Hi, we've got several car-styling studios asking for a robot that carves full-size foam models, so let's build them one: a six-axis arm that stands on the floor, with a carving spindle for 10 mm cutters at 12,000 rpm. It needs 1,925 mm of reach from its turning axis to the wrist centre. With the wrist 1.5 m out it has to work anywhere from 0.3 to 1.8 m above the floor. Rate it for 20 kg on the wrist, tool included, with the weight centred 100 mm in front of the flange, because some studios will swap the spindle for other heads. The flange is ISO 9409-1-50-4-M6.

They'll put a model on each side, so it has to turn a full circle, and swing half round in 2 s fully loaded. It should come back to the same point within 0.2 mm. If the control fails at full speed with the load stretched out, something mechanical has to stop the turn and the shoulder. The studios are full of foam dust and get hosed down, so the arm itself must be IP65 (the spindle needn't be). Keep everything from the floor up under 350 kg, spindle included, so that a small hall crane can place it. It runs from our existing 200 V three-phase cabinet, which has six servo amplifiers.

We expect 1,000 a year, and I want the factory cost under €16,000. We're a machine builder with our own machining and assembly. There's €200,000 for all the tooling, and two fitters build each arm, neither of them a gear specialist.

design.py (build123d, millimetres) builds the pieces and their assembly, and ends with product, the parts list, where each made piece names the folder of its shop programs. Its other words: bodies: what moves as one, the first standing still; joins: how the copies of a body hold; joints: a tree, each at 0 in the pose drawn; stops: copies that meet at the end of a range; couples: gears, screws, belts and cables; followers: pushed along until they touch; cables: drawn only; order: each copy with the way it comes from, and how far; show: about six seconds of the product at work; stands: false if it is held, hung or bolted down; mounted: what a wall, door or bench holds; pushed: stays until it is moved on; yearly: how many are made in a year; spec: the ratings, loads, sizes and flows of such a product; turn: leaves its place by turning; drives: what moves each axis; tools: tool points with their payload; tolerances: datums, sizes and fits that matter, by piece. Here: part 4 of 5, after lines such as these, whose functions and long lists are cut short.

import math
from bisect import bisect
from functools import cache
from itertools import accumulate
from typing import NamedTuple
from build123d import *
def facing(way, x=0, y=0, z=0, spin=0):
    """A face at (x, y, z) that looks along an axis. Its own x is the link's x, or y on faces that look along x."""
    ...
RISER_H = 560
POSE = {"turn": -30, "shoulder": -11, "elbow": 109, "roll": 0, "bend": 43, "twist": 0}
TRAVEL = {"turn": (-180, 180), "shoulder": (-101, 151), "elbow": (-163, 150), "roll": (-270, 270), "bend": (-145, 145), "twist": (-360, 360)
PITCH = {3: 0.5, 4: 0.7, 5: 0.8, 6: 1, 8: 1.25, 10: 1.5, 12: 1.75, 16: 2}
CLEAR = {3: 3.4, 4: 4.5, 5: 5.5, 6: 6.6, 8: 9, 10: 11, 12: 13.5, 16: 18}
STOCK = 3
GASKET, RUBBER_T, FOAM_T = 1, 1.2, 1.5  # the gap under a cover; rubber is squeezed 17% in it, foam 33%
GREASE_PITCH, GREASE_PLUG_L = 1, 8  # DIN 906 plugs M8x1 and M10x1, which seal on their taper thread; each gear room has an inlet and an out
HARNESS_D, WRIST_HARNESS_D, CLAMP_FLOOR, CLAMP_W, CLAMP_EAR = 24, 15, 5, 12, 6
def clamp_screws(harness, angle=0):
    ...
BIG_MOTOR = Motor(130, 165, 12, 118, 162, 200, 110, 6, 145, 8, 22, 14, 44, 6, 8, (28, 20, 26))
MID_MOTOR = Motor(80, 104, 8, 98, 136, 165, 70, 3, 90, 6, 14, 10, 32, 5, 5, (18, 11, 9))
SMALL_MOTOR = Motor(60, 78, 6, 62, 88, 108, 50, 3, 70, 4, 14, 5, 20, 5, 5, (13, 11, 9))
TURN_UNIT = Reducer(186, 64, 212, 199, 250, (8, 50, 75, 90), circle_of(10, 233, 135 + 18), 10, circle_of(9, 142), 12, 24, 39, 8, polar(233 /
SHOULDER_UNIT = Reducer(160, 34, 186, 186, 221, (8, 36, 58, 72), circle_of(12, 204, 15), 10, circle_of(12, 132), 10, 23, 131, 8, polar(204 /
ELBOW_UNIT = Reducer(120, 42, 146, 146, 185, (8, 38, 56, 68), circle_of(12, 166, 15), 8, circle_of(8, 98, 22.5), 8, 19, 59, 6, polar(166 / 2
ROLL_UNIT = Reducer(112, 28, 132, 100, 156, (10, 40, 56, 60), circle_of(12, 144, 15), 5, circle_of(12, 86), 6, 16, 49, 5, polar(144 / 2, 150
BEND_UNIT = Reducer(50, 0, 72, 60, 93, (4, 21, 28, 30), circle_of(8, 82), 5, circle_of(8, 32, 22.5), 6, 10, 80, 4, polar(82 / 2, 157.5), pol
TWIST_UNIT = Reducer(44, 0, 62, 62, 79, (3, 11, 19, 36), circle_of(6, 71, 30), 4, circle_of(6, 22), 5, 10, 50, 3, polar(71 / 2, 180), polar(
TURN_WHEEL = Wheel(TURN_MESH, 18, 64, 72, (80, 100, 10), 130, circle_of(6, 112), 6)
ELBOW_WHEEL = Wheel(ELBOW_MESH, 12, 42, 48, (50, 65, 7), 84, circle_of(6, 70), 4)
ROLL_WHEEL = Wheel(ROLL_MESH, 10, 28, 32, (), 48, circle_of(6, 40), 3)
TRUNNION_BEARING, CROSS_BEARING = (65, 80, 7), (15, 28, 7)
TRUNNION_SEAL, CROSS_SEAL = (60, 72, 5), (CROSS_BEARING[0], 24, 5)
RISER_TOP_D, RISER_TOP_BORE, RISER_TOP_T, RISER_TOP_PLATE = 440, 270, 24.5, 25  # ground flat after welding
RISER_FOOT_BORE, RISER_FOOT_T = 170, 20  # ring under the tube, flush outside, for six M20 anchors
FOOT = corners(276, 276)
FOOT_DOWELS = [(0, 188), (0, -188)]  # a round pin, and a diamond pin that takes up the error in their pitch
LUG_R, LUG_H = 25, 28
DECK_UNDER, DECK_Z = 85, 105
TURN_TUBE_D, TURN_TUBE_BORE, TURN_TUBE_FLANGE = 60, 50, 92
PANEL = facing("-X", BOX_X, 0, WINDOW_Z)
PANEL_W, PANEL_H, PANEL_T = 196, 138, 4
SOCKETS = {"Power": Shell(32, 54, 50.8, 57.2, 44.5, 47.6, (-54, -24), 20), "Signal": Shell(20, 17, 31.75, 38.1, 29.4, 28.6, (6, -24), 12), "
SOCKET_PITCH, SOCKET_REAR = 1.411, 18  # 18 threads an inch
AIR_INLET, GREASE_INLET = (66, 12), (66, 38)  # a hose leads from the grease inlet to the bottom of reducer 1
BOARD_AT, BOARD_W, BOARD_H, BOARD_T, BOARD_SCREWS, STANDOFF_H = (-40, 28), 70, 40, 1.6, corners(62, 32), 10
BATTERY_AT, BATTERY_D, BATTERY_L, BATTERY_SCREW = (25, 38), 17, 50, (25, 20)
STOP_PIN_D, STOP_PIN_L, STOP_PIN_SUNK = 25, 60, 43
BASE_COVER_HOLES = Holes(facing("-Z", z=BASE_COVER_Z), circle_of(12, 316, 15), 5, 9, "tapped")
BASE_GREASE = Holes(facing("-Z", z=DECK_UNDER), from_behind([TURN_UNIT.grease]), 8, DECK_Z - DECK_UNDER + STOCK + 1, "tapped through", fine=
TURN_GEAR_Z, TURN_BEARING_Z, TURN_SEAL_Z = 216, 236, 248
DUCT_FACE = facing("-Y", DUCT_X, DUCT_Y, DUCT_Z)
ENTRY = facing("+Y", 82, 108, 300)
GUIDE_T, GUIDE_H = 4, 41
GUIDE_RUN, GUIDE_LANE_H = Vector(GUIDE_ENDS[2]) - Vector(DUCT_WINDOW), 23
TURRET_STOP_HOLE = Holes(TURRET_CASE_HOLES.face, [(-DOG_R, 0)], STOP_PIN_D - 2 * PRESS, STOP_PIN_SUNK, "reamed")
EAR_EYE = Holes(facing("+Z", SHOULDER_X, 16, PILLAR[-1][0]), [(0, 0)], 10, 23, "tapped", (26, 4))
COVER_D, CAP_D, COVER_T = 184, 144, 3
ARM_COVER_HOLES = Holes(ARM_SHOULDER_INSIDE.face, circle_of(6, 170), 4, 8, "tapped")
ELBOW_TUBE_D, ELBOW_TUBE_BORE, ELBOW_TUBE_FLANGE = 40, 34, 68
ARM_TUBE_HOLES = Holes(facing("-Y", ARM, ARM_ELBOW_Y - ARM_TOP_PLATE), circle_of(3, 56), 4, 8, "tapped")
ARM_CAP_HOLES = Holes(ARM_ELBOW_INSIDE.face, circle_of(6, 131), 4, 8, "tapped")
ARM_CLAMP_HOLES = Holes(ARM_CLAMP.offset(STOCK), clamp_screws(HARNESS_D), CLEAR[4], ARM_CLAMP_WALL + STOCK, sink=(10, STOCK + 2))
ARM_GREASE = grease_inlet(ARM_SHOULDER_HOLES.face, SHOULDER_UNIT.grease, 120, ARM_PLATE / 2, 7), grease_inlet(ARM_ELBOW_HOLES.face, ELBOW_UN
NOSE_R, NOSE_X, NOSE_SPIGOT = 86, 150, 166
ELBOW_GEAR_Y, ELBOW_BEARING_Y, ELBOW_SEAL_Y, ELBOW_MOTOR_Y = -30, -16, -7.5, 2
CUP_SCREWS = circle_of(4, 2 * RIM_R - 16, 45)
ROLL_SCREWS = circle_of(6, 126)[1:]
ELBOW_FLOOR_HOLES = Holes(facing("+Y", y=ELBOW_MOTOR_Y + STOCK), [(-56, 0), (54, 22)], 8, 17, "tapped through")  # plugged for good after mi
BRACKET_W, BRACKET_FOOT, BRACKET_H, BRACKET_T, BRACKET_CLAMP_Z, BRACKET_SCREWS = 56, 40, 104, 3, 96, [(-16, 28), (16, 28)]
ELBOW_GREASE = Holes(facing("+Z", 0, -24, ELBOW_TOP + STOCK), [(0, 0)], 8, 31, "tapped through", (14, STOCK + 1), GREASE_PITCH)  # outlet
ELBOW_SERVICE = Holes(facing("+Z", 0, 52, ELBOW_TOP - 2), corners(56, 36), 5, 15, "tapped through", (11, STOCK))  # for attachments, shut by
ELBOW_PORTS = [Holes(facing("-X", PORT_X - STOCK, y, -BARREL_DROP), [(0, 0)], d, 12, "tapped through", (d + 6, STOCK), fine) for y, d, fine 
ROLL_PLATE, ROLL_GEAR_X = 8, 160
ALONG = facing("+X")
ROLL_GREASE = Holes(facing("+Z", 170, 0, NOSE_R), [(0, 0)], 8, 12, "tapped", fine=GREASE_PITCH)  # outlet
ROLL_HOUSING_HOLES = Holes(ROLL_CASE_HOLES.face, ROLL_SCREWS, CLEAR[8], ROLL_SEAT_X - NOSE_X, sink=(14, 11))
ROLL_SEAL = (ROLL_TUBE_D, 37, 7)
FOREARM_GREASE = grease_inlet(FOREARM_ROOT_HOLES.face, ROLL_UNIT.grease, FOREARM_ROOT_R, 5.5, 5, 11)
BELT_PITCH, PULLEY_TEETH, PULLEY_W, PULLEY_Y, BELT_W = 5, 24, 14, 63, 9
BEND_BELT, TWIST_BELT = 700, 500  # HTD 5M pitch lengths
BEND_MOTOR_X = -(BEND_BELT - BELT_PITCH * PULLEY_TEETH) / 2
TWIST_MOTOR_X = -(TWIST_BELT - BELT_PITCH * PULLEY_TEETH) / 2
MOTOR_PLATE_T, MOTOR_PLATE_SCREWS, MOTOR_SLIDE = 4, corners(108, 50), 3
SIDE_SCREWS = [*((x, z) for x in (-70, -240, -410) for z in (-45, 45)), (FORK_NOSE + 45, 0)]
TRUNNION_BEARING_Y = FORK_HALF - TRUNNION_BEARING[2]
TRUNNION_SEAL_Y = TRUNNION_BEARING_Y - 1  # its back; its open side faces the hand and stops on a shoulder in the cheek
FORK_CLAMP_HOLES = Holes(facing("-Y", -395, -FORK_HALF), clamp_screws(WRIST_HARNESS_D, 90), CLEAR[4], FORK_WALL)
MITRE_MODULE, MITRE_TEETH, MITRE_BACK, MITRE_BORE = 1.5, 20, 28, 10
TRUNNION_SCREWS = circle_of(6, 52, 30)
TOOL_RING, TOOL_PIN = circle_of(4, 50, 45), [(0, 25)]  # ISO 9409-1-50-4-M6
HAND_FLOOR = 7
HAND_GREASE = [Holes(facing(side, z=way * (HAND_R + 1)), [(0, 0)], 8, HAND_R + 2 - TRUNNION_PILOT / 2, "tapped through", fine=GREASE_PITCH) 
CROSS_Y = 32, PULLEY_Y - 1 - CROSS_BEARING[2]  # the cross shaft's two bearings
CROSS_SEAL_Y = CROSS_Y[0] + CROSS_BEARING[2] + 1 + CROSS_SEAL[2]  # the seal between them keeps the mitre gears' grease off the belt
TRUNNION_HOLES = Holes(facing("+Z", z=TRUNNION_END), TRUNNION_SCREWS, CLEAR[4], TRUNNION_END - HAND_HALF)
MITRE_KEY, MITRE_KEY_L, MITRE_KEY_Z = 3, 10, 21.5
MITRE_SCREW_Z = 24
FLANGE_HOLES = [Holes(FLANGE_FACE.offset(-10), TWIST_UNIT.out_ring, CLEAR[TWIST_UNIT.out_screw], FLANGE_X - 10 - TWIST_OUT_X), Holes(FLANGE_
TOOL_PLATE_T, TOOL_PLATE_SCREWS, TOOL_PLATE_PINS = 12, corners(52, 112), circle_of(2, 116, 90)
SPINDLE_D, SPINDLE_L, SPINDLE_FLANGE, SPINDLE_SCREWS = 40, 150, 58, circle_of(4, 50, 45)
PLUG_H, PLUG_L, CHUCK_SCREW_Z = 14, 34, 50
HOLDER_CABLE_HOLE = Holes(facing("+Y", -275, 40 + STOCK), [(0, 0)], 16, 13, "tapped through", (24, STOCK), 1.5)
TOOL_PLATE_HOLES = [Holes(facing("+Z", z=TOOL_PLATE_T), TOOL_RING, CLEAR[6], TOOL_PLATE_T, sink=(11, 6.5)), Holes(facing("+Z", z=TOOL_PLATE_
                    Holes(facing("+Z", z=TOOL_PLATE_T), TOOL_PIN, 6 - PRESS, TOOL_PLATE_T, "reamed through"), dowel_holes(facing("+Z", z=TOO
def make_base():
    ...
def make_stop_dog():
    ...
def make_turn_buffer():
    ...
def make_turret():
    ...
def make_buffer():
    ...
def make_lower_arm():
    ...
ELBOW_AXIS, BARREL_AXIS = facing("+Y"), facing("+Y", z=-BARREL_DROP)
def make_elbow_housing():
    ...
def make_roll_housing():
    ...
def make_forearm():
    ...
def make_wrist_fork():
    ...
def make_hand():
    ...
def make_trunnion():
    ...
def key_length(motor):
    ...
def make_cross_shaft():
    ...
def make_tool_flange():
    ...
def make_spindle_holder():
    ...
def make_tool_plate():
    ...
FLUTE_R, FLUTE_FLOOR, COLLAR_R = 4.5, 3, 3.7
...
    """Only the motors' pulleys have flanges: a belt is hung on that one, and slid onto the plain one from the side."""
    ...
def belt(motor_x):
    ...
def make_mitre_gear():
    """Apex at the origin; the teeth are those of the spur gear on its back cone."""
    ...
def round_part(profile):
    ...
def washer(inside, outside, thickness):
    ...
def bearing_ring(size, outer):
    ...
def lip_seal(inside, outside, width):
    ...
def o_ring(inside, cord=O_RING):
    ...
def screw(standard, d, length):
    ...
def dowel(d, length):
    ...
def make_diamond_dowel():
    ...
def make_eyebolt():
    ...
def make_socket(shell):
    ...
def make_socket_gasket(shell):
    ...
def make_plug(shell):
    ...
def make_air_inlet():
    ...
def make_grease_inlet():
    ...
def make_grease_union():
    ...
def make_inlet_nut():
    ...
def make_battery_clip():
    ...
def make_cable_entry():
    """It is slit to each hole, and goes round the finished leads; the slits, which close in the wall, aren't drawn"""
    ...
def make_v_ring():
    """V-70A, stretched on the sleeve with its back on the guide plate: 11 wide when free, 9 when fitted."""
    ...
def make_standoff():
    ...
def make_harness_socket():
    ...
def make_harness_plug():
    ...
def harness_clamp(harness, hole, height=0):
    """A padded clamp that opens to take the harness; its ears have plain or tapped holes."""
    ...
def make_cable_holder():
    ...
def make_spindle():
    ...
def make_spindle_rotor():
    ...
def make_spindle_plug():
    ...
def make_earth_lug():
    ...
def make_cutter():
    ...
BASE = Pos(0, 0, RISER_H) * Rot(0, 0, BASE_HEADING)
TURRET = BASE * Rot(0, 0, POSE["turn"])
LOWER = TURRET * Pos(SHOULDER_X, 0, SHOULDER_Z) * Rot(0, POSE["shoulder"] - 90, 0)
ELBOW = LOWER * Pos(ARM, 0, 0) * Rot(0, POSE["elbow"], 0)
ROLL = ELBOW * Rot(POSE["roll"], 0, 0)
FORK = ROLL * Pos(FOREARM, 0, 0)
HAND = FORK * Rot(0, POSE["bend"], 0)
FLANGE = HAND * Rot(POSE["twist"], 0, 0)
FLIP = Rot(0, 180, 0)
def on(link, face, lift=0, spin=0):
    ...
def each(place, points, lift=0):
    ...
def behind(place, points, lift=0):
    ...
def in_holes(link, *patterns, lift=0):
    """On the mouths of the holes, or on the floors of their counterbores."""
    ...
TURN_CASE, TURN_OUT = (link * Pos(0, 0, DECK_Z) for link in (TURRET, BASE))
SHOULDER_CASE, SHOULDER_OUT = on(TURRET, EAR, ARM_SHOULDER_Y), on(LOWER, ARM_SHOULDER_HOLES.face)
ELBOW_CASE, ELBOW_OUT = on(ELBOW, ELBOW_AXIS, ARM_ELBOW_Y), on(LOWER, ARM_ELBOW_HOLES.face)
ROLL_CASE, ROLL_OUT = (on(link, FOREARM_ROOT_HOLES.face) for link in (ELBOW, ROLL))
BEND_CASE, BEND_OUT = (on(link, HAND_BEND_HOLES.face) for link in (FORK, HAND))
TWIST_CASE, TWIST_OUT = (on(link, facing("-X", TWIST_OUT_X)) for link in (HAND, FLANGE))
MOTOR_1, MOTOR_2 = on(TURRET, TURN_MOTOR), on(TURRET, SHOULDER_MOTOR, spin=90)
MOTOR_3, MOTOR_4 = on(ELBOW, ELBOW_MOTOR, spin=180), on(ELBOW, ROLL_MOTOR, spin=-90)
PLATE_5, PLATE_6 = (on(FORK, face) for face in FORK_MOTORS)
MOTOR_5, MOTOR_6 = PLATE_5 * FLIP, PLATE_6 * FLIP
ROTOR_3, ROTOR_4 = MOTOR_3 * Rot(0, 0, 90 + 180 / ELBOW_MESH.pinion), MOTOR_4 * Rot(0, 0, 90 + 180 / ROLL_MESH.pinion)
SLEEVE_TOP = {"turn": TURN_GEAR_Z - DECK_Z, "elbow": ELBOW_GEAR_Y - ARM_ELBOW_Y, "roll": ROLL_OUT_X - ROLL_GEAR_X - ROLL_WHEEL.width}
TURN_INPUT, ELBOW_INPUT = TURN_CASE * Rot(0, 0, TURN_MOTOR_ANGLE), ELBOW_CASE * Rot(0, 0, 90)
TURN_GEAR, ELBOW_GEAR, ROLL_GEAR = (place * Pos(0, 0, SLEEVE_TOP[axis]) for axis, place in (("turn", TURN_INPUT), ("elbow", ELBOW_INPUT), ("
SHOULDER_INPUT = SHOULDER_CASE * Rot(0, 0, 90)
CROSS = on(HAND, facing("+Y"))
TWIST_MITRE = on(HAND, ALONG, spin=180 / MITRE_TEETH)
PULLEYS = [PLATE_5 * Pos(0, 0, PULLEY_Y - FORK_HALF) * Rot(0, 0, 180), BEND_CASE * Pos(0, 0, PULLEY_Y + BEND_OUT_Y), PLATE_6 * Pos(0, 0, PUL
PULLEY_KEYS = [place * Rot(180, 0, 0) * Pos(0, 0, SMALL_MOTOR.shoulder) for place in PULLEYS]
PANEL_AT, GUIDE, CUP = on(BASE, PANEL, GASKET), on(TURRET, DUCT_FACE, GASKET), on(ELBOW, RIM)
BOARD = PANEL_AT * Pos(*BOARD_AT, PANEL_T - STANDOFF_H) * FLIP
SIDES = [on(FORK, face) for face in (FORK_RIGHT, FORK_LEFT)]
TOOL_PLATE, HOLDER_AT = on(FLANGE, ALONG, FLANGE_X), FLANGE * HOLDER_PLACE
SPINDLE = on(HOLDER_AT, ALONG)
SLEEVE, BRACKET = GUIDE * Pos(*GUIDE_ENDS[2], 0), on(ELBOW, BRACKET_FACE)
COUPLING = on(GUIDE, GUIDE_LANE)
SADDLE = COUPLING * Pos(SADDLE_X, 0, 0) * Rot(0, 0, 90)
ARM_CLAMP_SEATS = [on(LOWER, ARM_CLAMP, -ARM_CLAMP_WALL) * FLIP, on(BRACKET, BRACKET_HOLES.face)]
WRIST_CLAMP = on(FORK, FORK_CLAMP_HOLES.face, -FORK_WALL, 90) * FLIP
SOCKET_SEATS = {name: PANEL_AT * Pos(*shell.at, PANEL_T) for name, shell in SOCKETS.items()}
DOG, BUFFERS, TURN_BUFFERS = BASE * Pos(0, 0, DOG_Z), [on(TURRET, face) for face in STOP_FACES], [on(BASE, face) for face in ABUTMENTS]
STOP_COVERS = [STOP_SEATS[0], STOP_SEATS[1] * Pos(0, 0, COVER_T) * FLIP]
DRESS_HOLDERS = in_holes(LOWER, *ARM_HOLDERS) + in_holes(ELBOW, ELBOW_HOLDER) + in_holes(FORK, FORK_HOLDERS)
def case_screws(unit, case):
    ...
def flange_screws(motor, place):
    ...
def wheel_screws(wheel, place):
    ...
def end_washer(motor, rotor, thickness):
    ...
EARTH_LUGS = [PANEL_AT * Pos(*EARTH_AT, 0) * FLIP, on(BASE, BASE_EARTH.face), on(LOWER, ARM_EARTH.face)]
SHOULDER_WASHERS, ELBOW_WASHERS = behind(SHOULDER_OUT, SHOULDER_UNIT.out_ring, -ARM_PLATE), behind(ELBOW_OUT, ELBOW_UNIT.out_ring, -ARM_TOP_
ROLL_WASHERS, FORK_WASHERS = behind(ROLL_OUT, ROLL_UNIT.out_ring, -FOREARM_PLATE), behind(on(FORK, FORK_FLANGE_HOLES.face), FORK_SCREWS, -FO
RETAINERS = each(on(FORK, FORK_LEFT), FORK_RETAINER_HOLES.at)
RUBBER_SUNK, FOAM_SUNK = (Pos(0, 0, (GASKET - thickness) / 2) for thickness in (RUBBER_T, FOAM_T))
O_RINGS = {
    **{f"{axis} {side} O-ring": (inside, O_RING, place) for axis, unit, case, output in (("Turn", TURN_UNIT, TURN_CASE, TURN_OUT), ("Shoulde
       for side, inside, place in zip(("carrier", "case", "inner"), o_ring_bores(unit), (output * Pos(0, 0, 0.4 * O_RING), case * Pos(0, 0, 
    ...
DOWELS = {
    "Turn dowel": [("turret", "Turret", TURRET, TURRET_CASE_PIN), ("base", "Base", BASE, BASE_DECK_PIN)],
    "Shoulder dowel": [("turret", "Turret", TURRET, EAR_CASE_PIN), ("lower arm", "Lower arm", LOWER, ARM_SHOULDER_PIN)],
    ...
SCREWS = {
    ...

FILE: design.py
    "Arm clamp screw": ("ISO4762", 4, 16, "lower arm", in_holes(LOWER, ARM_CLAMP_HOLES)),
    "Arm grease plug": ("DIN906", 8, GREASE_PLUG_L, "lower arm", in_holes(LOWER, *(port for port, _, _ in ARM_GREASE), lift=-6)),
    "Shoulder cover screw": ("ISO7380", 4, 10, "lower arm", each(on(LOWER, ARM_COVER_HOLES.face), ARM_COVER_HOLES.at, GASKET + COVER_T)),
    "Elbow carrier screw": ("ISO4762", 8, 30, "lower arm", [place * Pos(0, 0, 1.6) for place in ELBOW_WASHERS]),
    "Elbow tube screw": ("ISO4762", 4, 12, "lower arm", each(on(LOWER, ARM_TUBE_HOLES.face), ARM_TUBE_HOLES.at, 5)),
    "Elbow cap screw": ("ISO7380", 4, 10, "lower arm", each(on(LOWER, ARM_CAP_HOLES.face), ARM_CAP_HOLES.at, GASKET + COVER_T)),
    "Elbow case screw": ("ISO4762", 8, 30, "elbow", case_screws(ELBOW_UNIT, ELBOW_CASE)),
    "Elbow gear screw": ("ISO4762", 4, 14, "elbow gear", wheel_screws(ELBOW_WHEEL, ELBOW_GEAR)),
    "Elbow pinion screw": ("ISO4762", 5, 12, "elbow rotor", [end_washer(MID_MOTOR, ROTOR_3, 2) * FLIP]),
    "Elbow motor screw": ("ISO4762", 6, 20, "elbow", flange_screws(MID_MOTOR, MOTOR_3)),
    "Elbow grease plug": ("DIN906", 8, GREASE_PLUG_L, "elbow", in_holes(ELBOW, ELBOW_GREASE)),
    "Floor plug": ("ISO4026", 8, 10, "elbow", in_holes(ELBOW, ELBOW_FLOOR_HOLES)),
    "Elbow top screw": ("ISO7380", 5, 8, "elbow", in_holes(ELBOW, ELBOW_SERVICE)),
    "Bracket screw": ("ISO4762", 4, 10, "elbow", each(BRACKET, BRACKET_SCREWS, BRACKET_T)),
    "Elbow clamp screw": ("ISO4762", 4, 10, "elbow", behind(ARM_CLAMP_SEATS[1], BRACKET_HOLES.at, -BRACKET_T)),
    "Cup screw": ("ISO4762", 4, 12, "elbow", each(CUP, CUP_SCREWS, GASKET + FLUTE_FLOOR)),
    "Roll housing screw": ("ISO4762", 8, 45, "elbow", each(on(ELBOW, ROLL_HOUSING_HOLES.face), ROLL_SCREWS, -ROLL_HOUSING_HOLES.sink[1])),
    "Roll motor screw": ("ISO4762", 4, 12, "elbow", flange_screws(SMALL_MOTOR, MOTOR_4)),
    "Roll pinion screw": ("ISO4762", 5, 12, "roll rotor", [end_washer(SMALL_MOTOR, ROTOR_4, 2) * FLIP]),
    "Roll gear screw": ("ISO4762", 3, 12, "roll gear", wheel_screws(ROLL_WHEEL, ROLL_GEAR)),
    "Roll case screw": ("ISO4762", 5, 25, "elbow", case_screws(ROLL_UNIT, ROLL_CASE)),
    "Roll grease plug": ("DIN906", 8, GREASE_PLUG_L, "elbow", in_holes(ELBOW, ROLL_GREASE, lift=-1)),
    "Forearm grease plug": ("DIN906", 8, GREASE_PLUG_L, "forearm", in_holes(ROLL, FOREARM_GREASE[0], lift=-1)),
    "Roll output screw": ("ISO4762", 6, 25, "forearm", [place * Pos(0, 0, 1.6) for place in ROLL_WASHERS]),
    "Fork screw": ("ISO4762", 5, 25, "forearm", [place * Pos(0, 0, 1) for place in FORK_WASHERS]),
    "Wrist clamp screw": ("ISO4762", 4, 12, "forearm", in_holes(FORK, FORK_CLAMP_HOLES)),
    "Bend motor screw": ("ISO4762", 4, 10, "forearm", flange_screws(SMALL_MOTOR, MOTOR_5)),
    "Twist motor screw": ("ISO4762", 4, 10, "forearm", flange_screws(SMALL_MOTOR, MOTOR_6)),
    "Motor plate screw": ("ISO4762", 4, 10, "forearm", [spot for plate in (PLATE_5, PLATE_6) for spot in each(plate, MOTOR_PLATE_SCREWS, MOTOR_PLATE_T)]),
    "Bend case screw": ("ISO4762", 5, 16, "forearm", each(BEND_CASE, BEND_UNIT.case_ring, BEND_UNIT.z[2])),
    "Side cover screw": ("ISO4762", 4, 12, "forearm", [spot for side in SIDES for spot in each(side, SIDE_SCREWS, GASKET + FLUTE_FLOOR)]),
    "Retainer screw": ("ISO4762", 4, 8, "forearm", [place * Pos(0, 0, 1) for place in RETAINERS]),
    "Bend output screw": ("ISO4762", 6, 16, "hand", behind(BEND_OUT, BEND_UNIT.out_ring, -HAND_FLOOR)),
    "Trunnion screw": ("ISO4762", 4, 30, "hand", each(on(CROSS, TRUNNION_HOLES.face), TRUNNION_SCREWS)),
    "Twist case screw": ("ISO4762", 4, 16, "hand", case_screws(TWIST_UNIT, TWIST_CASE)),
    "Hand grease plug": ("DIN906", 8, GREASE_PLUG_L, "hand", in_holes(HAND, *HAND_GREASE, lift=-1)),
    "Flange screw": ("ISO4762", 5, 12, "flange", behind(TWIST_OUT, TWIST_UNIT.out_ring, -FLANGE_HOLES[0].depth)),
    "Tool plate screw": ("ISO4762", 6, 12, "flange", each(TOOL_PLATE, TOOL_RING, TOOL_PLATE_T - TOOL_PLATE_HOLES[0].sink[1])),
    "Holder screw": ("ISO4762", 6, 25, "flange", behind(TOOL_PLATE, TOOL_PLATE_SCREWS)),
    "Spindle screw": ("ISO4762", 4, 14, "flange", each(SPINDLE, SPINDLE_SCREWS, 6)),
    "Earth screw": ("ISO4762", 4, 5, "base", [EARTH_LUGS[0] * Pos(0, 0, 1)]),
    "Link earth screw": ("ISO4762", 4, 8, None, [place * Pos(0, 0, 1) for place in EARTH_LUGS[1:]]),
    "Chuck screw": ("ISO4026", 6, 16, "cutter", [on(SPINDLE, facing("+X", z=CHUCK_SCREW_Z), 4 + 16)]),
    "Pulley screw": ("ISO4026", 4, 8, None, [on(place, facing("+Y", z=PULLEY_W / 2), SMALL_MOTOR.shaft / 2 - 0.01 + 8) for place in PULLEYS]),
    "Mitre screw": ("ISO4026", 4, 4, None, [on(place, facing("+X", z=MITRE_SCREW_Z), MITRE_BORE / 2 + 0.4 * MITRE_KEY + 4) for place in (CROSS, TWIST_MITRE)]),
}


def screws(name):
    standard, d, length, _, places = SCREWS[name]
    return [place * screw(standard, d, length) for place in places]


def dowel_size(name):
    return round(DOWELS[name][0][3].d)


def dowels(name):
    d = dowel_size(name)
    return [in_holes(link, holes, lift=-d)[0] * dowel(d, 2 * d) for *_, link, holes in DOWELS[name]]


def placed_ring(name):
    inside, cord, place = O_RINGS[f"{name} O-ring"]
    return place * o_ring(inside, cord)


if __name__ == "__main__":
    big, mid, small = ([build(motor) for build in (motor_stator, motor_rotor, motor_brake, motor_encoder, motor_key)] for motor in (BIG_MOTOR, MID_MOTOR, SMALL_MOTOR))
    shoulder_washer, elbow_washer, roll_washer, fork_washer, retainer = washer(10.5, 20, 2), washer(8.4, 16, 1.6), washer(6.4, 12, 1.6), washer(5.3, 10, 1), washer(4.3, 12, 1)
    pulley, plain_pulley, mitre, mitre_key = make_pulley(), make_pulley(flanged=False), make_mitre_gear(), parallel_key(MITRE_KEY, MITRE_KEY_L, MITRE_KEY_Z, MITRE_BORE)
    motor_plate, side_gasket, side_cover = make_motor_plate(), make_side_gasket(), make_side_cover()
    foot_washer, standoff, small_washer, inlet_nut, earth_lug = washer(17, 30, 3), make_standoff(), washer(5.5, 18, 2), make_inlet_nut(), make_earth_lug()
    buffer, turn_buffer, stop_cover, holder, arm_clamp = make_buffer(), make_turn_buffer(), make_stop_cover(), make_cable_holder(), harness_clamp(HARNESS_D, 4)
    cross_inner, cross_outer = bearing_ring(CROSS_BEARING, False), bearing_ring(CROSS_BEARING, True)
    assembly = Compound(children=[
        BASE * Pos(0, 0, -RISER_H) * make_riser_foot(),  # Riser foot-1
        BASE * Pos(0, 0, RISER_FOOT_T - RISER_H) * make_riser_tube(),  # Riser tube-1
        BASE * Pos(0, 0, -RISER_TOP_T) * make_riser_top(),  # Riser top-1
        BASE * Pos(*FOOT_DOWELS[0], -RISER_TOP_HOLES[1].depth) * dowel(12, 30),  # Foot dowel-1
        BASE * Pos(*FOOT_DOWELS[1], -RISER_TOP_HOLES[1].depth) * make_diamond_dowel(),  # Diamond dowel-1
        *[place * foot_washer for place in each(BASE, FOOT, LUG_H)],  # Foot washer
        BASE * make_base(),  # Base-1
        DOG * make_stop_dog(),  # Stop dog-1
        *[place * turn_buffer for place in TURN_BUFFERS],  # Turn buffer
        *[place * stop_cover for place in STOP_COVERS],  # Stop cover
        in_holes(BASE, BASE_GREASE)[0] * make_grease_union(),  # Grease union-1
        on(BASE, BASE_COVER_HOLES.face) * RUBBER_SUNK * make_base_gasket(),  # Base gasket-1
        on(BASE, BASE_COVER_HOLES.face, GASKET) * make_base_cover(),  # Base cover-1
        on(BASE, PANEL) * RUBBER_SUNK * make_connector_gasket(),  # Connector gasket-1
        PANEL_AT * make_connector_plate(),  # Connector plate-1
        SOCKET_SEATS["Power"] * make_socket_gasket(SOCKETS["Power"]),  # Power socket gasket-1
        SOCKET_SEATS["Power"] * make_socket(SOCKETS["Power"]),  # Power socket-1
        SOCKET_SEATS["Power"] * make_plug(SOCKETS["Power"]),  # Power plug-1
        SOCKET_SEATS["Signal"] * make_socket_gasket(SOCKETS["Signal"]),  # Signal socket gasket-1
        SOCKET_SEATS["Signal"] * make_socket(SOCKETS["Signal"]),  # Signal socket-1
        SOCKET_SEATS["Signal"] * make_plug(SOCKETS["Signal"]),  # Signal plug-1
        SOCKET_SEATS["Brake"] * make_socket_gasket(SOCKETS["Brake"]),  # Brake socket gasket-1
        SOCKET_SEATS["Brake"] * make_socket(SOCKETS["Brake"]),  # Brake socket-1
        SOCKET_SEATS["Brake"] * make_plug(SOCKETS["Brake"]),  # Brake plug-1
        PANEL_AT * Pos(*AIR_INLET, PANEL_T) * make_air_inlet(),  # Air inlet-1
        PANEL_AT * Pos(*GREASE_INLET, PANEL_T) * make_grease_inlet(),  # Grease inlet-1
        *[place * inlet_nut for place in each(PANEL_AT, (AIR_INLET, GREASE_INLET), -4)],  # Inlet nut
        *[place * standoff for place in behind(PANEL_AT, offsets([BOARD_AT], BOARD_SCREWS), PANEL_T)],  # Standoff
        BOARD * make_battery_board(),  # Battery board-1
        *[place * earth_lug for place in EARTH_LUGS],  # Earth lug
        PANEL_AT * Pos(*BATTERY_SCREW, 0) * FLIP * make_battery_clip(),  # Battery clip-1
        on(PANEL_AT, facing("+X", *BATTERY_AT, -BATTERY_D / 2 - 1.2), -BATTERY_L / 2) * dowel(BATTERY_D, BATTERY_L),  # Battery-1
        BASE * Pos(0, 0, DECK_UNDER) * make_turn_tube(),  # Turn tube-1
        TURN_OUT * unit_output(TURN_UNIT),  # Turn carrier-1
        TURN_CASE * unit_case(TURN_UNIT),  # Turn case-1
        TURN_INPUT * input_sleeve(TURN_UNIT, TURN_WHEEL, SLEEVE_TOP["turn"]),  # Turn input-1
        placed_ring("Turn carrier"),  # Turn carrier O-ring-1
        placed_ring("Turn case"),  # Turn case O-ring-1
        placed_ring("Turn inner"),  # Turn inner O-ring-1
        placed_ring("Turn tube"),  # Turn tube O-ring-1
        placed_ring("Turn motor"),  # Turn motor O-ring-1
        TURN_GEAR * make_turn_gear(),  # Turn gear-1
        TURRET * Pos(0, 0, TURN_BEARING_Z) * bearing_ring(TURN_WHEEL.bearing, False),  # Turn bearing inner-1
        TURRET * Pos(0, 0, TURN_BEARING_Z) * bearing_ring(TURN_WHEEL.bearing, True),  # Turn bearing outer-1
        TURRET * Pos(0, 0, TURN_SEAL_Z + 8) * FLIP * lip_seal(TURN_TUBE_D, 80, 8),  # Turn seal-1
        TURRET * make_turret(),  # Turret-1
        in_holes(TURRET, TURRET_STOP_HOLE, lift=-STOP_PIN_SUNK)[0] * dowel(STOP_PIN_D, STOP_PIN_L),  # Turn stop pin-1
        in_holes(TURRET, EAR_EYE)[0] * make_eyebolt(),  # Eyebolt-1
        *[place * big[0] for place in (MOTOR_1, MOTOR_2)],  # Large stator
        *[place * big[1] for place in (MOTOR_1, MOTOR_2)],  # Large rotor
        *[place * big[2] for place in (MOTOR_1, MOTOR_2)],  # Large brake
        *[place * big[3] for place in (MOTOR_1, MOTOR_2)],  # Large encoder
        *[place * big[4] for place in (MOTOR_1, MOTOR_2)],  # Large key
        MOTOR_1 * make_turn_pinion(),  # Turn pinion-1
        end_washer(BIG_MOTOR, MOTOR_1, 3) * washer(9, 28, 3),  # Large end washer-1
        on(TURRET, ENTRY) * make_cable_entry(),  # Cable entry-1
        *[place * buffer for place in BUFFERS],  # Buffer
        SHOULDER_CASE * unit_case(SHOULDER_UNIT),  # Shoulder case-1
        SHOULDER_OUT * unit_output(SHOULDER_UNIT),  # Shoulder carrier-1
        SHOULDER_INPUT * make_shoulder_input(),  # Shoulder input-1
        placed_ring("Shoulder carrier"),  # Shoulder carrier O-ring-1
        placed_ring("Shoulder case"),  # Shoulder case O-ring-1

        placed_ring("Shoulder inner"),  # Shoulder inner O-ring-1
        placed_ring("Shoulder motor"),  # Shoulder motor O-ring-1
        *[place * shoulder_washer for place in SHOULDER_WASHERS],  # Shoulder washer
        on(TURRET, DUCT_FACE) * RUBBER_SUNK * make_duct_gasket(),  # Duct gasket-1
        GUIDE * make_guide_plate(),  # Guide plate-1
        SLEEVE * Pos(0, 0, GUIDE_T) * RUBBER_SUNK * make_sleeve_gasket(),  # Sleeve gasket-1
        SLEEVE * Pos(0, 0, GUIDE_T + GASKET) * Rot(180, 0, 0) * make_guide_sleeve(),  # Guide sleeve-1
        SLEEVE * make_v_ring(),  # V-ring seal-1
        COUPLING * make_harness_socket(),  # Harness socket-1
        COUPLING * make_harness_plug(),  # Harness plug-1
        SADDLE * harness_clamp(HARNESS_D, CLEAR[4], GUIDE_LANE_H),  # Harness saddle-1
        GUIDE * Pos(0, 0, GUIDE_T) * FOAM_SUNK * make_guide_gasket(),  # Guide gasket-1
        GUIDE * Pos(0, 0, GUIDE_T + GASKET) * make_guide_cover(),  # Guide cover-1
        LOWER * make_lower_arm(),  # Lower arm-1
        *[place * arm_clamp for place in ARM_CLAMP_SEATS],  # Arm clamp
        on(LOWER, ARM_COVER_HOLES.face) * RUBBER_SUNK * make_shoulder_gasket(),  # Shoulder gasket-1
        on(LOWER, ARM_COVER_HOLES.face, GASKET) * make_shoulder_cover(),  # Shoulder cover-1
        on(LOWER, ARM_CAP_HOLES.face) * RUBBER_SUNK * make_cap_gasket(),  # Cap gasket-1
        on(LOWER, ARM_CAP_HOLES.face, GASKET) * make_elbow_cap(),  # Elbow cap-1
        on(LOWER, ARM_TUBE_HOLES.face) * Rot(180, 0, 0) * make_elbow_tube(),  # Elbow tube-1
        ELBOW_OUT * unit_output(ELBOW_UNIT),  # Elbow carrier-1
        ELBOW_CASE * unit_case(ELBOW_UNIT),  # Elbow case-1
        ELBOW_INPUT * input_sleeve(ELBOW_UNIT, ELBOW_WHEEL, SLEEVE_TOP["elbow"]),  # Elbow input-1
        placed_ring("Elbow carrier"),  # Elbow carrier O-ring-1
        placed_ring("Elbow case"),  # Elbow case O-ring-1
        placed_ring("Elbow inner"),  # Elbow inner O-ring-1
        placed_ring("Elbow tube"),  # Elbow tube O-ring-1
        placed_ring("Elbow motor"),  # Elbow motor O-ring-1
        *[place * elbow_washer for place in ELBOW_WASHERS],  # Elbow washer
        ELBOW_GEAR * make_elbow_gear(),  # Elbow gear-1
        on(ELBOW, ELBOW_AXIS, ELBOW_BEARING_Y) * bearing_ring(ELBOW_WHEEL.bearing, False),  # Elbow bearing inner-1
        on(ELBOW, ELBOW_AXIS, ELBOW_BEARING_Y) * bearing_ring(ELBOW_WHEEL.bearing, True),  # Elbow bearing outer-1
        on(ELBOW, ELBOW_AXIS, ELBOW_SEAL_Y + 6) * FLIP * lip_seal(ELBOW_TUBE_D, 52, 6),  # Elbow seal-1
        ELBOW * make_elbow_housing(),  # Elbow housing-1
        MOTOR_3 * mid[0],  # Elbow stator-1
        ROTOR_3 * mid[1],  # Elbow rotor-1
        MOTOR_3 * mid[2],  # Elbow brake-1
        MOTOR_3 * mid[3],  # Elbow encoder-1
        ROTOR_3 * mid[4],  # Elbow key-1
        ROTOR_3 * make_elbow_pinion(),  # Elbow pinion-1
        *[end_washer(motor, rotor, 2) * small_washer for motor, rotor in ((MID_MOTOR, ROTOR_3), (SMALL_MOTOR, ROTOR_4))],  # Small end washer
        BRACKET * make_harness_bracket(),  # Harness bracket-1
        on(ELBOW, ELBOW_PORTS[0].face, -STOCK) * round_part([(3, -7), (6, -7), (6, 0), (8.5, 0), (8.5, 6, -1), (6, 6), (6, 18, -1), (3, 18)]),  # Air outlet-1
        on(ELBOW, ELBOW_PORTS[1].face, -STOCK) * round_part([(0, -9), (8, -9), (8, 0), (10.5, 0), (10.5, 4), (9, 4), (9, 10), (11, 10), (11, 26, 2), (0, 26)]),  # User socket-1
        CUP * FOAM_SUNK * make_cup_gasket(),  # Cup gasket-1
        CUP * Pos(0, 0, GASKET) * make_motor_cup(),  # Motor cup-1
        ELBOW * make_roll_housing(),  # Roll housing-1
        on(ELBOW, ALONG, NOSE_X + ROLL_PLATE) * make_roll_tube(),  # Roll tube-1
        *[place * small[0] for place in (MOTOR_4, MOTOR_5, MOTOR_6)],  # Small stator
        *[place * small[1] for place in (ROTOR_4, MOTOR_5, MOTOR_6)],  # Small rotor
        *[place * small[2] for place in (MOTOR_4, MOTOR_5, MOTOR_6)],  # Small brake
        *[place * small[3] for place in (MOTOR_4, MOTOR_5, MOTOR_6)],  # Small encoder
        *[place * small[4] for place in (ROTOR_4, *PULLEY_KEYS)],  # Small key
        ROTOR_4 * make_roll_pinion(),  # Roll pinion-1
        ROLL_GEAR * make_roll_gear(),  # Roll gear-1
        ROLL_CASE * unit_case(ROLL_UNIT),  # Roll case-1
        ROLL_OUT * unit_output(ROLL_UNIT),  # Roll output-1
        ROLL_CASE * input_sleeve(ROLL_UNIT, ROLL_WHEEL, SLEEVE_TOP["roll"]),  # Roll input-1
        ROLL_OUT * Pos(0, 0, -ROLL_SEAL[2]) * lip_seal(*ROLL_SEAL),  # Roll seal-1
        ROLL * make_forearm(),  # Forearm-1
        *[place * roll_washer for place in ROLL_WASHERS],  # Roll washer
        *[place * fork_washer for place in FORK_WASHERS],  # Fork washer
        FORK * make_wrist_fork(),  # Wrist fork-1
        WRIST_CLAMP * harness_clamp(WRIST_HARNESS_D, 4),  # Wrist clamp-1
        placed_ring("Roll motor"),  # Roll motor O-ring-1
        placed_ring("Fork"),  # Fork O-ring-1
        *[place * retainer for place in RETAINERS],  # Retainer washer
        *[place * motor_plate for place in (PLATE_5, PLATE_6)],  # Motor plate
        *[place * pulley for place in PULLEYS[::2]],  # Pulley
        *[place * plain_pulley for place in PULLEYS[1::2]],  # Plain pulley
        on(FORK, facing("-Y"), PULLEY_Y) * belt(BEND_MOTOR_X),  # Bend belt-1
        on(FORK, facing("+Y"), PULLEY_Y) * belt(TWIST_MOTOR_X),  # Twist belt-1
        *[place * FOAM_SUNK * side_gasket for place in SIDES],  # Side gasket
        *[place * Pos(0, 0, GASKET) * side_cover for place in SIDES],  # Side cover
        BEND_CASE * unit_case(BEND_UNIT),  # Bend case-1
        BEND_OUT * unit_output(BEND_UNIT),  # Bend output-1
        BEND_CASE * make_bend_input(),  # Bend wave generator-1
        HAND * make_hand(),  # Hand-1
        CROSS * make_trunnion(),  # Trunnion-1
        CROSS * Pos(0, 0, TRUNNION_BEARING_Y) * bearing_ring(TRUNNION_BEARING, False),  # Trunnion bearing inner-1
        CROSS * Pos(0, 0, TRUNNION_BEARING_Y) * bearing_ring(TRUNNION_BEARING, True),  # Trunnion bearing outer-1
        CROSS * Pos(0, 0, TRUNNION_SEAL_Y) * FLIP * lip_seal(*TRUNNION_SEAL),  # Trunnion seal-1
        CROSS * make_cross_shaft(),  # Cross shaft-1
        CROSS * Pos(0, 0, CROSS_SEAL_Y) * FLIP * lip_seal(*CROSS_SEAL),  # Cross seal-1
        *[CROSS * Pos(0, 0, y) * cross_inner for y in CROSS_Y],  # Cross bearing inner
        *[CROSS * Pos(0, 0, y) * cross_outer for y in CROSS_Y],  # Cross bearing outer
        CROSS * Pos(0, 0, PULLEY_Y - 1) * washer(14, 19, 1),  # Shim ring-1
        *[place * mitre for place in (CROSS, TWIST_MITRE)],  # Mitre gear
        *[place * mitre_key for place in (CROSS, TWIST_MITRE)],  # Mitre key
        TWIST_CASE * unit_case(TWIST_UNIT),  # Twist case-1
        TWIST_OUT * unit_output(TWIST_UNIT),  # Twist output-1
        TWIST_CASE * Rot(0, 0, -180 / MITRE_TEETH) * make_twist_input(),  # Twist wave generator-1
        on(FLANGE, ALONG) * make_tool_flange(),  # Tool flange-1
        TOOL_PLATE * Pos(*TOOL_PIN[0], -7) * dowel(6, 14),  # Tool dowel-1
        TOOL_PLATE * make_tool_plate(),  # Tool plate-1
        HOLDER_AT * make_spindle_holder(),  # Spindle holder-1
        on(HOLDER_AT, HOLDER_CABLE_HOLE.face, -STOCK) * make_spindle_plug(),  # Spindle plug-1
        SPINDLE * make_spindle(),  # Spindle-1
        SPINDLE * make_spindle_rotor(),  # Spindle rotor-1
        SPINDLE * make_cutter(),  # Cutter-1
        *[place * holder for place in DRESS_HOLDERS],  # Cable holder
        *dowels("Turn dowel"),  # Turn dowel
        *dowels("Shoulder dowel"),  # Shoulder dowel
        *dowels("Elbow dowel"),  # Elbow dowel
        *dowels("Nose dowel"),  # Nose dowel
        *dowels("Roll dowel"),  # Roll dowel
        *dowels("Fork dowel"),  # Fork dowel
        *dowels("Bend dowel"),  # Bend dowel
        *dowels("Twist dowel"),  # Twist dowel
        *dowels("Holder dowel"),  # Holder dowel
        *screws("Foot bolt"),  # Foot bolt
        *screws("Panel screw"),  # Panel screw
        *screws("Socket screw"),  # Socket screw
        *screws("Board screw"),  # Board screw
        *screws("Battery screw"),  # Battery screw
        *screws("Turn carrier screw"),  # Turn carrier screw
        *screws("Turn tube screw"),  # Turn tube screw
        *screws("Base cover screw"),  # Base cover screw
        *screws("Stop cover screw"),  # Stop cover screw
        *screws("Turn buffer screw"),  # Turn buffer screw
        *screws("Buffer screw"),  # Buffer screw
        *screws("Deck plug"),  # Deck plug
        *screws("Turret plug"),  # Turret plug
        *screws("Link earth screw"),  # Link earth screw
        *screws("Retainer screw"),  # Retainer screw
        *screws("Arm plug"),  # Arm plug
        *screws("Turn case screw"),  # Turn case screw
        *screws("Turn gear screw"),  # Turn gear screw
        *screws("Turn pinion screw"),  # Turn pinion screw
        *screws("Turn motor screw"),  # Turn motor screw
        *screws("Turret grease plug"),  # Turret grease plug
        *screws("Shoulder case screw"),  # Shoulder case screw
        *screws("Shoulder motor screw"),  # Shoulder motor screw
        *screws("Shoulder input screw"),  # Shoulder input screw
        *screws("Guide plate screw"),  # Guide plate screw
        *screws("Sleeve screw"),  # Sleeve screw
        *screws("Saddle screw"),  # Saddle screw
        *screws("Coupling screw"),  # Coupling screw
        *screws("Guide cover screw"),  # Guide cover screw
        *screws("Shoulder carrier screw"),  # Shoulder carrier screw
        *screws("Shoulder cover screw"),  # Shoulder cover screw
        *screws("Elbow carrier screw"),  # Elbow carrier screw
        *screws("Elbow tube screw"),  # Elbow tube screw
        *screws("Arm clamp screw"),  # Arm clamp screw
        *screws("Arm grease plug"),  # Arm grease plug
        *screws("Elbow cap screw"),  # Elbow cap screw
        *screws("Elbow case screw"),  # Elbow case screw
        *screws("Elbow gear screw"),  # Elbow gear screw
        *screws("Elbow pinion screw"),  # Elbow pinion screw
        *screws("Elbow motor screw"),  # Elbow motor screw
        *screws("Elbow grease plug"),  # Elbow grease plug
        *screws("Floor plug"),  # Floor plug
        *screws("Elbow top screw"),  # Elbow top screw
        *screws("Bracket screw"),  # Bracket screw
        *screws("Elbow clamp screw"),  # Elbow clamp screw
        *screws("Cup screw"),  # Cup screw
        *screws("Roll housing screw"),  # Roll housing screw
        *screws("Roll motor screw"),  # Roll motor screw
        *screws("Roll pinion screw"),  # Roll pinion screw
        *screws("Roll gear screw"),  # Roll gear screw
        *screws("Roll case screw"),  # Roll case screw
        *screws("Roll grease plug"),  # Roll grease plug
        *screws("Forearm grease plug"),  # Forearm grease plug
        *screws("Roll output screw"),  # Roll output screw
        *screws("Fork screw"),  # Fork screw
        *screws("Wrist clamp screw"),  # Wrist clamp screw
        *screws("Bend motor screw"),  # Bend motor screw
        *screws("Twist motor screw"),  # Twist motor screw
        *screws("Motor plate screw"),  # Motor plate screw
        *screws("Bend case screw"),  # Bend case screw
        *screws("Side cover screw"),  # Side cover screw
        *screws("Bend output screw"),  # Bend output screw
        *screws("Trunnion screw"),  # Trunnion screw
        *screws("Twist case screw"),  # Twist case screw
        *screws("Hand grease plug"),  # Hand grease plug
        *screws("Flange screw"),  # Flange screw
        *screws("Tool plate screw"),  # Tool plate screw
        *screws("Holder screw"),  # Holder screw
        *screws("Spindle screw"),  # Spindle screw
        *screws("Earth screw"),  # Earth screw
        *screws("Chuck screw"),  # Chuck screw
        *screws("Pulley screw"),  # Pulley screw
        *screws("Mitre screw"),  # Mitre screw
    ])


# ---------------------------------------------------------------- product
CREAM = "#e2e2cd paint"
STEEL, MOTOR_BLACK, RUBBER = "steel", "#26262a paint", "black rubber"


def point(place, x=0, y=0, z=0):
    return [round(v, 4) for v in (place * Pos(x, y, z)).position]


def way(place, x=0, y=0, z=1):
    return [round(v, 6) for v in ((place * Pos(x, y, z)).position - place.position).normalized()]


def numbered(name, *numbers):
    return [f"{name}-{k}" for k in numbers or range(1, len(SCREWS[name][4]) + 1)]


def counted(name, places):
    return numbered(name, *range(1, len(places) + 1))


def ones(*names):
    return [f"{name}-1" for name in names]


def made(name, material, finish, **more):
    return {name: {"folder": name.lower().replace(" ", "_"), "material": material, "finish": finish, **more}}


def bought(name, sold_as, finish=STEEL, material=None, grams=None, **more):
    return {name: {"bought": sold_as, "finish": finish, **({"material": material} if material else {}), **({"grams": grams} if grams else {}), **more}}


def threads(points, d, z0, z1, male=False, pitch=None):
    return [{"male": male, "d": d, "pitch": pitch or PITCH[d], "from": [x, y, z0], "to": [x, y, z1]} for x, y in points]


def servo(size, motor, sold_as, grams):
    end = threads([(0, 0)], motor.end_screw, -motor.reach, -motor.reach + 2.5 * motor.end_screw)
    return {**bought(f"{size} stator", sold_as, MOTOR_BLACK, grams=grams[0]), **bought(f"{size} rotor", sold_as, grams=grams[1], threads=end),
            **bought(f"{size} brake", sold_as, "#3a3a3f paint", grams=grams[2]), **bought(f"{size} encoder", sold_as, "#4a4a50 plastic", grams=grams[3]),
            **bought(f"{size} key", f"parallel key DIN 6885 A {motor.key}x{motor.key}x{key_length(motor)}", material="steel C45")}


def reducer(names, unit, sold_as, grams, finish=STEEL, wheel=None, top=0):
    taps = {"threads": threads(wheel.ring, wheel.screw, top, top - 2.2 * wheel.screw)} if wheel else {}
    return {**bought(names[0], sold_as, finish, grams=grams[0]), **bought(names[1], sold_as, grams=grams[1], threads=threads(unit.out_ring, unit.out_screw, 0, unit.out_depth)),
            **bought(names[2], sold_as, grams=grams[2], **taps)}


def bearing(name, sold_as, grams):
    return {**bought(f"{name} inner", sold_as, grams=0.4 * grams), **bought(f"{name} outer", sold_as, grams=0.6 * grams)}


def connector(name, *grams):
    shell = SOCKETS[name]
    insert = f"MIL-C-5015, shell {shell.size}, {shell.pins} pins, 13 A"
    return {**bought(f"{name} socket", f"panel connector {insert}, with rear cable grip", "aluminium", grams=grams[0], threads=threads([(0, 0)], shell.thread, 20, 5, True, SOCKET_PITCH)),
            **bought(f"{name} socket gasket", f"flange gasket for MIL-C-5015, shell {shell.size}", RUBBER, "rubber NBR"),
            **bought(f"{name} plug", f"cable plug {insert}", "#8c8c90 paint", grams=grams[1], threads=threads([(0, 0)], shell.thread, 7, 20, False, SOCKET_PITCH))}


UNITS = {"turn": ("Turn case", "Turn carrier", "Turn input"), "shoulder": ("Shoulder case", "Shoulder carrier", "Shoulder input"), "elbow": ("Elbow case", "Elbow carrier", "Elbow input"),
         "roll": ("Roll case", "Roll output", "Roll input"), "bend": ("Bend case", "Bend output", "Bend wave generator"), "twist": ("Twist case", "Twist output", "Twist wave generator")}
SERVOS = {"turn": ("Large", 1), "shoulder": ("Large", 2), "elbow": ("Elbow", 1), "roll": ("Small", 1), "bend": ("Small", 2), "twist": ("Small", 3)}
SPINDLE_NAME = "brushless milling spindle motor 48 V 400 W 12000 rpm, 40 mm, fan cooled, with side-lock chuck"


def of_servo(axis, *parts):
    return [f"{SERVOS[axis][0]} {part}-{SERVOS[axis][1]}" for part in parts or ("stator", "brake", "encoder")]


PIECES = {
    **made("Riser tube", "mild steel S235", CREAM), **made("Riser top", "mild steel S235", CREAM), **made("Riser foot", "mild steel S235", CREAM),
    **made("Base", "ductile iron", CREAM), **made("Turret", "ductile iron", CREAM), **made("Lower arm", "aluminium A356", CREAM),
    **made("Elbow housing", "aluminium A356", CREAM), **made("Roll housing", "aluminium 6061-T6", CREAM), **made("Forearm", "aluminium A356", CREAM),
    **made("Wrist fork", "aluminium A356", CREAM), **made("Hand", "aluminium A356", CREAM), **made("Spindle holder", "aluminium A356", "#ecebe0 paint"),
    **made("Motor cup", "PC-ABS", "#e2e2cd plastic"), **made("Side cover", "PC-ABS", "#e2e2cd plastic"), **made("Guide cover", "PC-ABS", "#e2e2cd plastic"),
    **made("Base cover", "aluminium 5052-H32", CREAM), **made("Shoulder cover", "stainless steel 304", CREAM), **made("Elbow cap", "aluminium 5052-H32", CREAM),
    **made("Connector plate", "mild steel S235", CREAM), **made("Guide plate", "mild steel S235", CREAM), **made("Motor plate", "mild steel S235", "zinc steel"),
    **made("Stop dog", "steel C45", "zinc steel"), **made("Turn buffer", "mild steel S235", "zinc steel"), **made("Buffer", "mild steel S235", CREAM), **made("Stop cover", "aluminium 5052-H32", CREAM),
    **made("Harness bracket", "mild steel S235", "zinc steel"), **made("Guide sleeve", "aluminium 6061-T6", "aluminium"),
    **{name: entry for where in ("Base", "Connector", "Duct", "Sleeve", "Shoulder", "Cap") for name, entry in made(f"{where} gasket", "rubber NBR", RUBBER).items()},
    **{name: entry for where in ("Cup", "Side", "Guide") for name, entry in made(f"{where} gasket", "foam", RUBBER).items()},  # closed-cell EPDM, soft enough for plastic covers
    **made("Turn tube", "steel C45", "blackened steel"), **made("Elbow tube", "steel C45", "blackened steel"), **made("Roll tube", "steel C45", "blackened steel"),
    **{name: entry for axis in ("Turn", "Elbow", "Roll") for wheel in ("pinion", "gear") for name, entry in made(f"{axis} {wheel}", "case-hardening steel 16MnCr5", STEEL).items()},
    **made("Trunnion", "steel C45", STEEL), **made("Cross shaft", "steel C45", STEEL), **made("Tool flange", "steel C45", "nickel"), **made("Tool plate", "aluminium 6061-T6", "aluminium"),
    **made("Battery board", "FR4", "green"),
    **servo("Large", BIG_MOTOR, "AC servo motor 200 V 3 kW, 9.55 N m rated at 3000 rpm, 28 peak, 5000 rpm at most, 130 square, with shaft seal, 24 V brake and 17-bit absolute encoder", (6000, 2200, 1900, 400)),
    **servo("Elbow", MID_MOTOR, "AC servo motor 200 V 1.2 kW, 3.8 N m rated, 11 peak, 5000 rpm at most, 80 square, with shaft seal, 24 V brake and 17-bit absolute encoder", (2000, 700, 850, 150)),
    **servo("Small", SMALL_MOTOR, "AC servo motor 200 V 400 W, 1.27 N m rated, 3.8 peak, 6000 rpm at most, 60 square, with shaft seal, 24 V brake and 17-bit absolute encoder", (800, 250, 370, 80)),
    **reducer(UNITS["turn"], TURN_UNIT, "hollow single-stage cycloidal reducer size 45, 39:1, 1670 N m, 3190 peak, with main bearings for 3920 N m of tilt", (8400, 14500, 1650), "blackened steel", TURN_WHEEL, SLEEVE_TOP["turn"]),
    **reducer(UNITS["shoulder"], SHOULDER_UNIT, "two-stage cycloidal reducer size 125, 131:1, 1225 N m, 3060 peak, with main bearings for 3430 N m of tilt", (5700, 8000, 200), CREAM),
    **reducer(UNITS["elbow"], ELBOW_UNIT, "hollow single-stage cycloidal reducer size 25, 59:1, 540 N m, 1030 peak, with main bearings for 1850 N m of tilt", (4200, 5000, 800), CREAM, ELBOW_WHEEL, SLEEVE_TOP["elbow"]),
    **reducer(UNITS["roll"], ROLL_UNIT, "hollow single-stage cycloidal reducer size 15, 49:1, 250 N m, 540 peak, with main bearings for 1070 N m of tilt", (2150, 3550, 300), STEEL, ROLL_WHEEL, SLEEVE_TOP["roll"]),
    **reducer(UNITS["bend"], BEND_UNIT, "strain wave reducer size 20, 80:1, 61 N m on average, 96 peak, with crossed roller bearing and input shaft", (420, 280, 100)),
    **reducer(UNITS["twist"], TWIST_UNIT, "strain wave reducer size 17, 50:1, 34 N m on average, 44 peak, with crossed roller bearing and input shaft", (380, 230, 100)),
    # the other machined joints (roll housing, forearm's root, reducers 4 to 6, trunnion) get a bead of liquid gasket, which isn't drawn
    **{name: {"bought": f"ORING {inside:g}x{cord:g}", "finish": RUBBER, "material": "rubber NBR"} for name, (inside, cord, _) in O_RINGS.items()},
    **bought("Shoulder washer", "ISO7089 M10"), **bought("Elbow washer", "ISO7089 M8"), **bought("Roll washer", "ISO7089 M6"), **bought("Fork washer", "ISO7089 M5"),
    **bought("Retainer washer", "washer ISO 7093 M4", material="mild steel S235"),
    **bearing("Turn bearing", "ball bearing 6816, 80x100x10", 150), **bearing("Elbow bearing", "ball bearing 6810, 50x65x7", 52),
    **bearing("Trunnion bearing", "sealed ball bearing 6713, 65x80x7", 70), **bearing("Cross bearing", "sealed ball bearing 6902, 15x28x7", 16),
    **bought("Turn seal", "radial shaft seal 60x80x8", RUBBER, "rubber NBR"), **bought("Elbow seal", "radial shaft seal 40x52x6", RUBBER, "rubber NBR"),
    **bought("Roll seal", "radial shaft seal 26x37x7", RUBBER, "rubber NBR"), **bought("Trunnion seal", "radial shaft seal 60x72x5", RUBBER, "rubber NBR"),
    **bought("Cross seal", "radial shaft seal 15x24x5", RUBBER, "rubber NBR"), **bought("V-ring seal", "V-ring face seal V-70A", RUBBER, "rubber NBR"),
    **{name: entry for pulley, flanges in (("Pulley", "two flanges"), ("Plain pulley", "no flanges")) for name, entry in bought(
        pulley, f"timing pulley HTD 24-5M-09, {flanges}, bore 14 with keyway", "aluminium", "aluminium 6061-T6", threads=[{"male": False, "d": 4, "pitch": PITCH[4], "from": [0, 16, PULLEY_W / 2], "to": [0, 7, PULLEY_W / 2]}]).items()},
    **bought("Bend belt", f"timing belt HTD {BEND_BELT}-5M-09", RUBBER, "rubber CR"), **bought("Twist belt", f"timing belt HTD {TWIST_BELT}-5M-09", RUBBER, "rubber CR"),
    **bought("Mitre gear", "hardened mitre gear, module 1.5, 20 teeth, bore 10 with keyway", material="steel C45", threads=[{"male": False, "d": 4, "pitch": PITCH[4], "from": [11, 0, MITRE_SCREW_Z], "to": [6.4, 0, MITRE_SCREW_Z]}]),
    **bought("Mitre key", f"parallel key DIN 6885 A {MITRE_KEY}x{MITRE_KEY}x{MITRE_KEY_L}", material="steel C45"),
    **bought("Shim ring", "shim ring 14x19x1", material="spring steel"), **bought("Large end washer", "washer DIN 440 M8", material="mild steel S235"), **bought("Small end washer", "washer DIN 440 M5", material="mild steel S235"),
    **bought("Foot dowel", "ISO2338 12x30"), **bought("Diamond dowel", "diamond locating pin 12 m6 x 30, hardened and ground", material="steel C45"), **bought("Tool dowel", "ISO2338 6x14"), **bought("Foot washer", "ISO7089 M16"),
    **{name: {"bought": f"ISO2338 {dowel_size(name)}x{2 * dowel_size(name)}", "finish": STEEL} for name in DOWELS},
    **bought("Turn stop pin", f"dowel pin {STOP_PIN_D} m6 x {STOP_PIN_L}, hardened and ground", material="tool steel O1"), **bought("Eyebolt", "lifting eyebolt DIN 580 M10", CREAM, "mild steel S235", threads=threads([(0, 0)], 10, -17, 0, True)),
    **bought("Standoff", f"blind self-clinching standoff M3x{STANDOFF_H}", "zinc steel", "mild steel S235", threads=threads([(0, 0)], 3, STANDOFF_H, STANDOFF_H - 6.5)),
    **connector("Power", 130, 330), **connector("Signal", 45, 110), **connector("Brake", 60, 160),
    **bought("Air inlet", "bulkhead push-in union, 6 mm tube, M14x1", "nickel", "brass C360", threads=threads([(0, 0)], 14, -14, 0, True, 1)),
    **bought("Grease inlet", "bulkhead grease nipple, 6 mm tube, M14x1", "nickel", "brass C360", threads=threads([(0, 0)], 14, -14, 0, True, 1)),
    **bought("Grease union", "push-in union for grease, 6 mm tube, M8x1", "nickel", "brass C360", threads=threads([(0, 0)], 8, -8, 0, True, GREASE_PITCH)),
    **bought("Inlet nut", "lock nut M14x1", "nickel", "brass C360", threads=threads([(0, 0)], 14, 0, 4, False, 1)),
    **bought("Air outlet", "bulkhead push-in union, 6 mm tube, M12x1", "white plastic", "acetal (POM)", threads=threads([(0, 0)], 12, -7, 0, True, ELBOW_PORTS[0].pitch)),
    **bought("User socket", "panel connector M16x1.5, 12 pins, with cap", "black plastic", grams=25, threads=threads([(0, 0)], 16, -9, 0, True, ELBOW_PORTS[1].pitch)),
    **bought("Battery", "lithium battery pack ER17500 3.6 V 3.4 Ah with lead and plug", "#5a3a8c plastic", grams=26), **bought("Battery clip", "P-clip 17 mm", "white plastic", "PA6"),
    **bought("Cable entry", "slit cable grommet, 40 mm, four cables", RUBBER, "rubber NBR"),
    **bought("Spindle plug", "angled power connector M16x1.5, 4 pins, 20 A", "#d4d4d2 plastic", grams=22, threads=threads([(0, 0)], 16, -9, 0, True, HOLDER_CABLE_HOLE.pitch)),
    **bought("Earth lug", "ring terminal M4, 2.5 mm2", "tin", "copper"), **bought("Harness saddle", f"padded hinged cable clamp {HARNESS_D} mm", "zinc steel", grams=22),
    **{name: entry for clamp, d in (("Arm clamp", HARNESS_D), ("Wrist clamp", WRIST_HARNESS_D))
       for name, entry in bought(clamp, f"padded hinged cable clamp {d} mm, ears tapped M4", "zinc steel", grams=d, threads=threads(clamp_screws(d), 4, 0, CLAMP_EAR)).items()},
    **bought("Cable holder", "split cable eye with M5 stud", "zinc steel", "mild steel S235", threads=threads([(0, 0)], 5, -7, 0, True)),
    **{name: entry for half, grams in (("socket", 55), ("plug", 45))
       for name, entry in bought(f"Harness {half}", f"modular power and signal connector, {half}, 64 pins, 250 V, 13 A, one 6 mm port, with rear cable grip", "black plastic", grams=grams).items()},
    **bought("Spindle", SPINDLE_NAME, "aluminium", grams=750),
    **bought("Spindle rotor", SPINDLE_NAME, "black paint", grams=550, threads=[{"male": False, "d": 6, "pitch": PITCH[6], "from": [21, 0, CHUCK_SCREW_Z], "to": [5, 0, CHUCK_SCREW_Z]}]),
    **bought("Cutter", "ball nose foam cutter 10 x 140", "dark grey paint", "tool steel O1"),
    **{name: {"bought": f"{standard} M{d}x{length}", "finish": "zinc steel"} if standard != "DIN906" else
       bought(name, f"taper screw plug DIN 906 M{d}x{GREASE_PITCH}", "zinc steel", "mild steel S235", threads=threads([(0, 0)], d, -length, 0, True, GREASE_PITCH))[name] for name, (standard, d, length, _, _) in SCREWS.items()},
}

BODIES = {
    "base": ones("Base"),
    "stop dog": ones("Stop dog"),
    "turret": [*ones("Turret", "Turn case", "Turn case O-ring", "Turn bearing outer", "Turn seal", "Cable entry", "Shoulder case", "Shoulder case O-ring", "Turn motor O-ring", "Shoulder motor O-ring", "Duct gasket", "Guide plate", "Guide gasket", "Harness socket", "Harness plug", "Harness saddle", "Guide cover"),
               *ones("Sleeve gasket", "Guide sleeve", "V-ring seal", "Turn stop pin", "Eyebolt"), *numbered("Buffer", 1, 2), *of_servo("turn"), *of_servo("shoulder")],
    "turn gear": ones("Turn input", "Turn gear", "Turn bearing inner"),
    "turn rotor": [*of_servo("turn", "rotor", "key"), *ones("Turn pinion", "Large end washer")],
    "shoulder rotor": [*of_servo("shoulder", "rotor", "key"), "Shoulder input-1"],
    "lower arm": [*ones("Lower arm", "Shoulder carrier", "Shoulder carrier O-ring", "Shoulder gasket", "Shoulder cover", "Cap gasket", "Elbow cap", "Elbow tube", "Elbow carrier", "Elbow carrier O-ring"),
                  *ones("Arm clamp", "Shoulder inner O-ring", "Elbow inner O-ring", "Elbow tube O-ring"), "Earth lug-3", "Link earth screw-2", *numbered("Cable holder", 1, 2),
                  *counted("Shoulder washer", SHOULDER_WASHERS), *counted("Elbow washer", ELBOW_WASHERS)],
    "elbow": [*ones("Elbow housing", "Elbow case", "Elbow case O-ring", "Elbow bearing outer", "Elbow seal", "Harness bracket", "Air outlet", "User socket", "Cup gasket", "Motor cup", "Roll housing", "Roll tube", "Roll case"),
              *ones("Elbow motor O-ring", "Roll motor O-ring"), "Cable holder-3", "Arm clamp-2", *of_servo("elbow"), *of_servo("roll")],
    "elbow gear": ones("Elbow input", "Elbow gear", "Elbow bearing inner"),
    "elbow rotor": [*of_servo("elbow", "rotor", "key"), *ones("Elbow pinion", "Small end washer")],
    "roll gear": ones("Roll input", "Roll gear"),
    "roll rotor": [*of_servo("roll", "rotor", "key"), "Roll pinion-1", "Small end washer-2"],
    "forearm": [*ones("Forearm", "Roll output", "Roll seal", "Wrist fork", "Bend belt", "Twist belt", "Bend case", "Trunnion bearing outer", "Trunnion seal", "Fork O-ring", "Wrist clamp"), *numbered("Cable holder", 4, 5),
                *counted("Retainer washer", RETAINERS), *counted("Roll washer", ROLL_WASHERS), *counted("Fork washer", FORK_WASHERS),
                *numbered("Motor plate", 1, 2), *numbered("Side gasket", 1, 2), *numbered("Side cover", 1, 2), *of_servo("bend"), *of_servo("twist")],
    "bend rotor": ["Small rotor-2", "Small key-2", "Pulley-1", "Pulley screw-1"],
    "bend input": ["Bend wave generator-1", "Small key-3", "Plain pulley-1", "Pulley screw-2"],
    "twist rotor": ["Small rotor-3", "Small key-4", "Pulley-2", "Pulley screw-3"],
    "hand": [*ones("Hand", "Bend output", "Trunnion", "Trunnion bearing inner", "Cross seal", "Twist case"), *numbered("Cross bearing outer", 1, 2)],
    "cross shaft": [*ones("Cross shaft", "Shim ring", "Mitre gear", "Mitre key", "Mitre screw"), "Small key-5", "Plain pulley-2", "Pulley screw-4", *numbered("Cross bearing inner", 1, 2)],
    "twist input": ["Twist wave generator-1", "Mitre gear-2", "Mitre key-2", "Mitre screw-2"],
    "flange": ones("Tool flange", "Twist output", "Tool dowel", "Tool plate", "Spindle holder", "Spindle plug", "Spindle"),
    "cutter": ones("Spindle rotor", "Cutter"),
}
for name, (*_, carried_by, _) in SCREWS.items():
    if carried_by:
        BODIES[carried_by] += numbered(name)
for name, seats in DOWELS.items():
    for k, (carried_by, *_) in enumerate(seats, 1):
        BODIES[carried_by] += numbered(name, k)


def hinge(name, parent, moves, place):
    limits = {"range": [end - POSE[name] for end in TRAVEL[name]]} if name in TRAVEL else {}
    return {"name": name, "type": "hinge", "on": parent, "moves": moves, "at": point(place), "axis": way(place), **limits}


def shaft(name, parent, place):
    return hinge(name, parent, name, place)
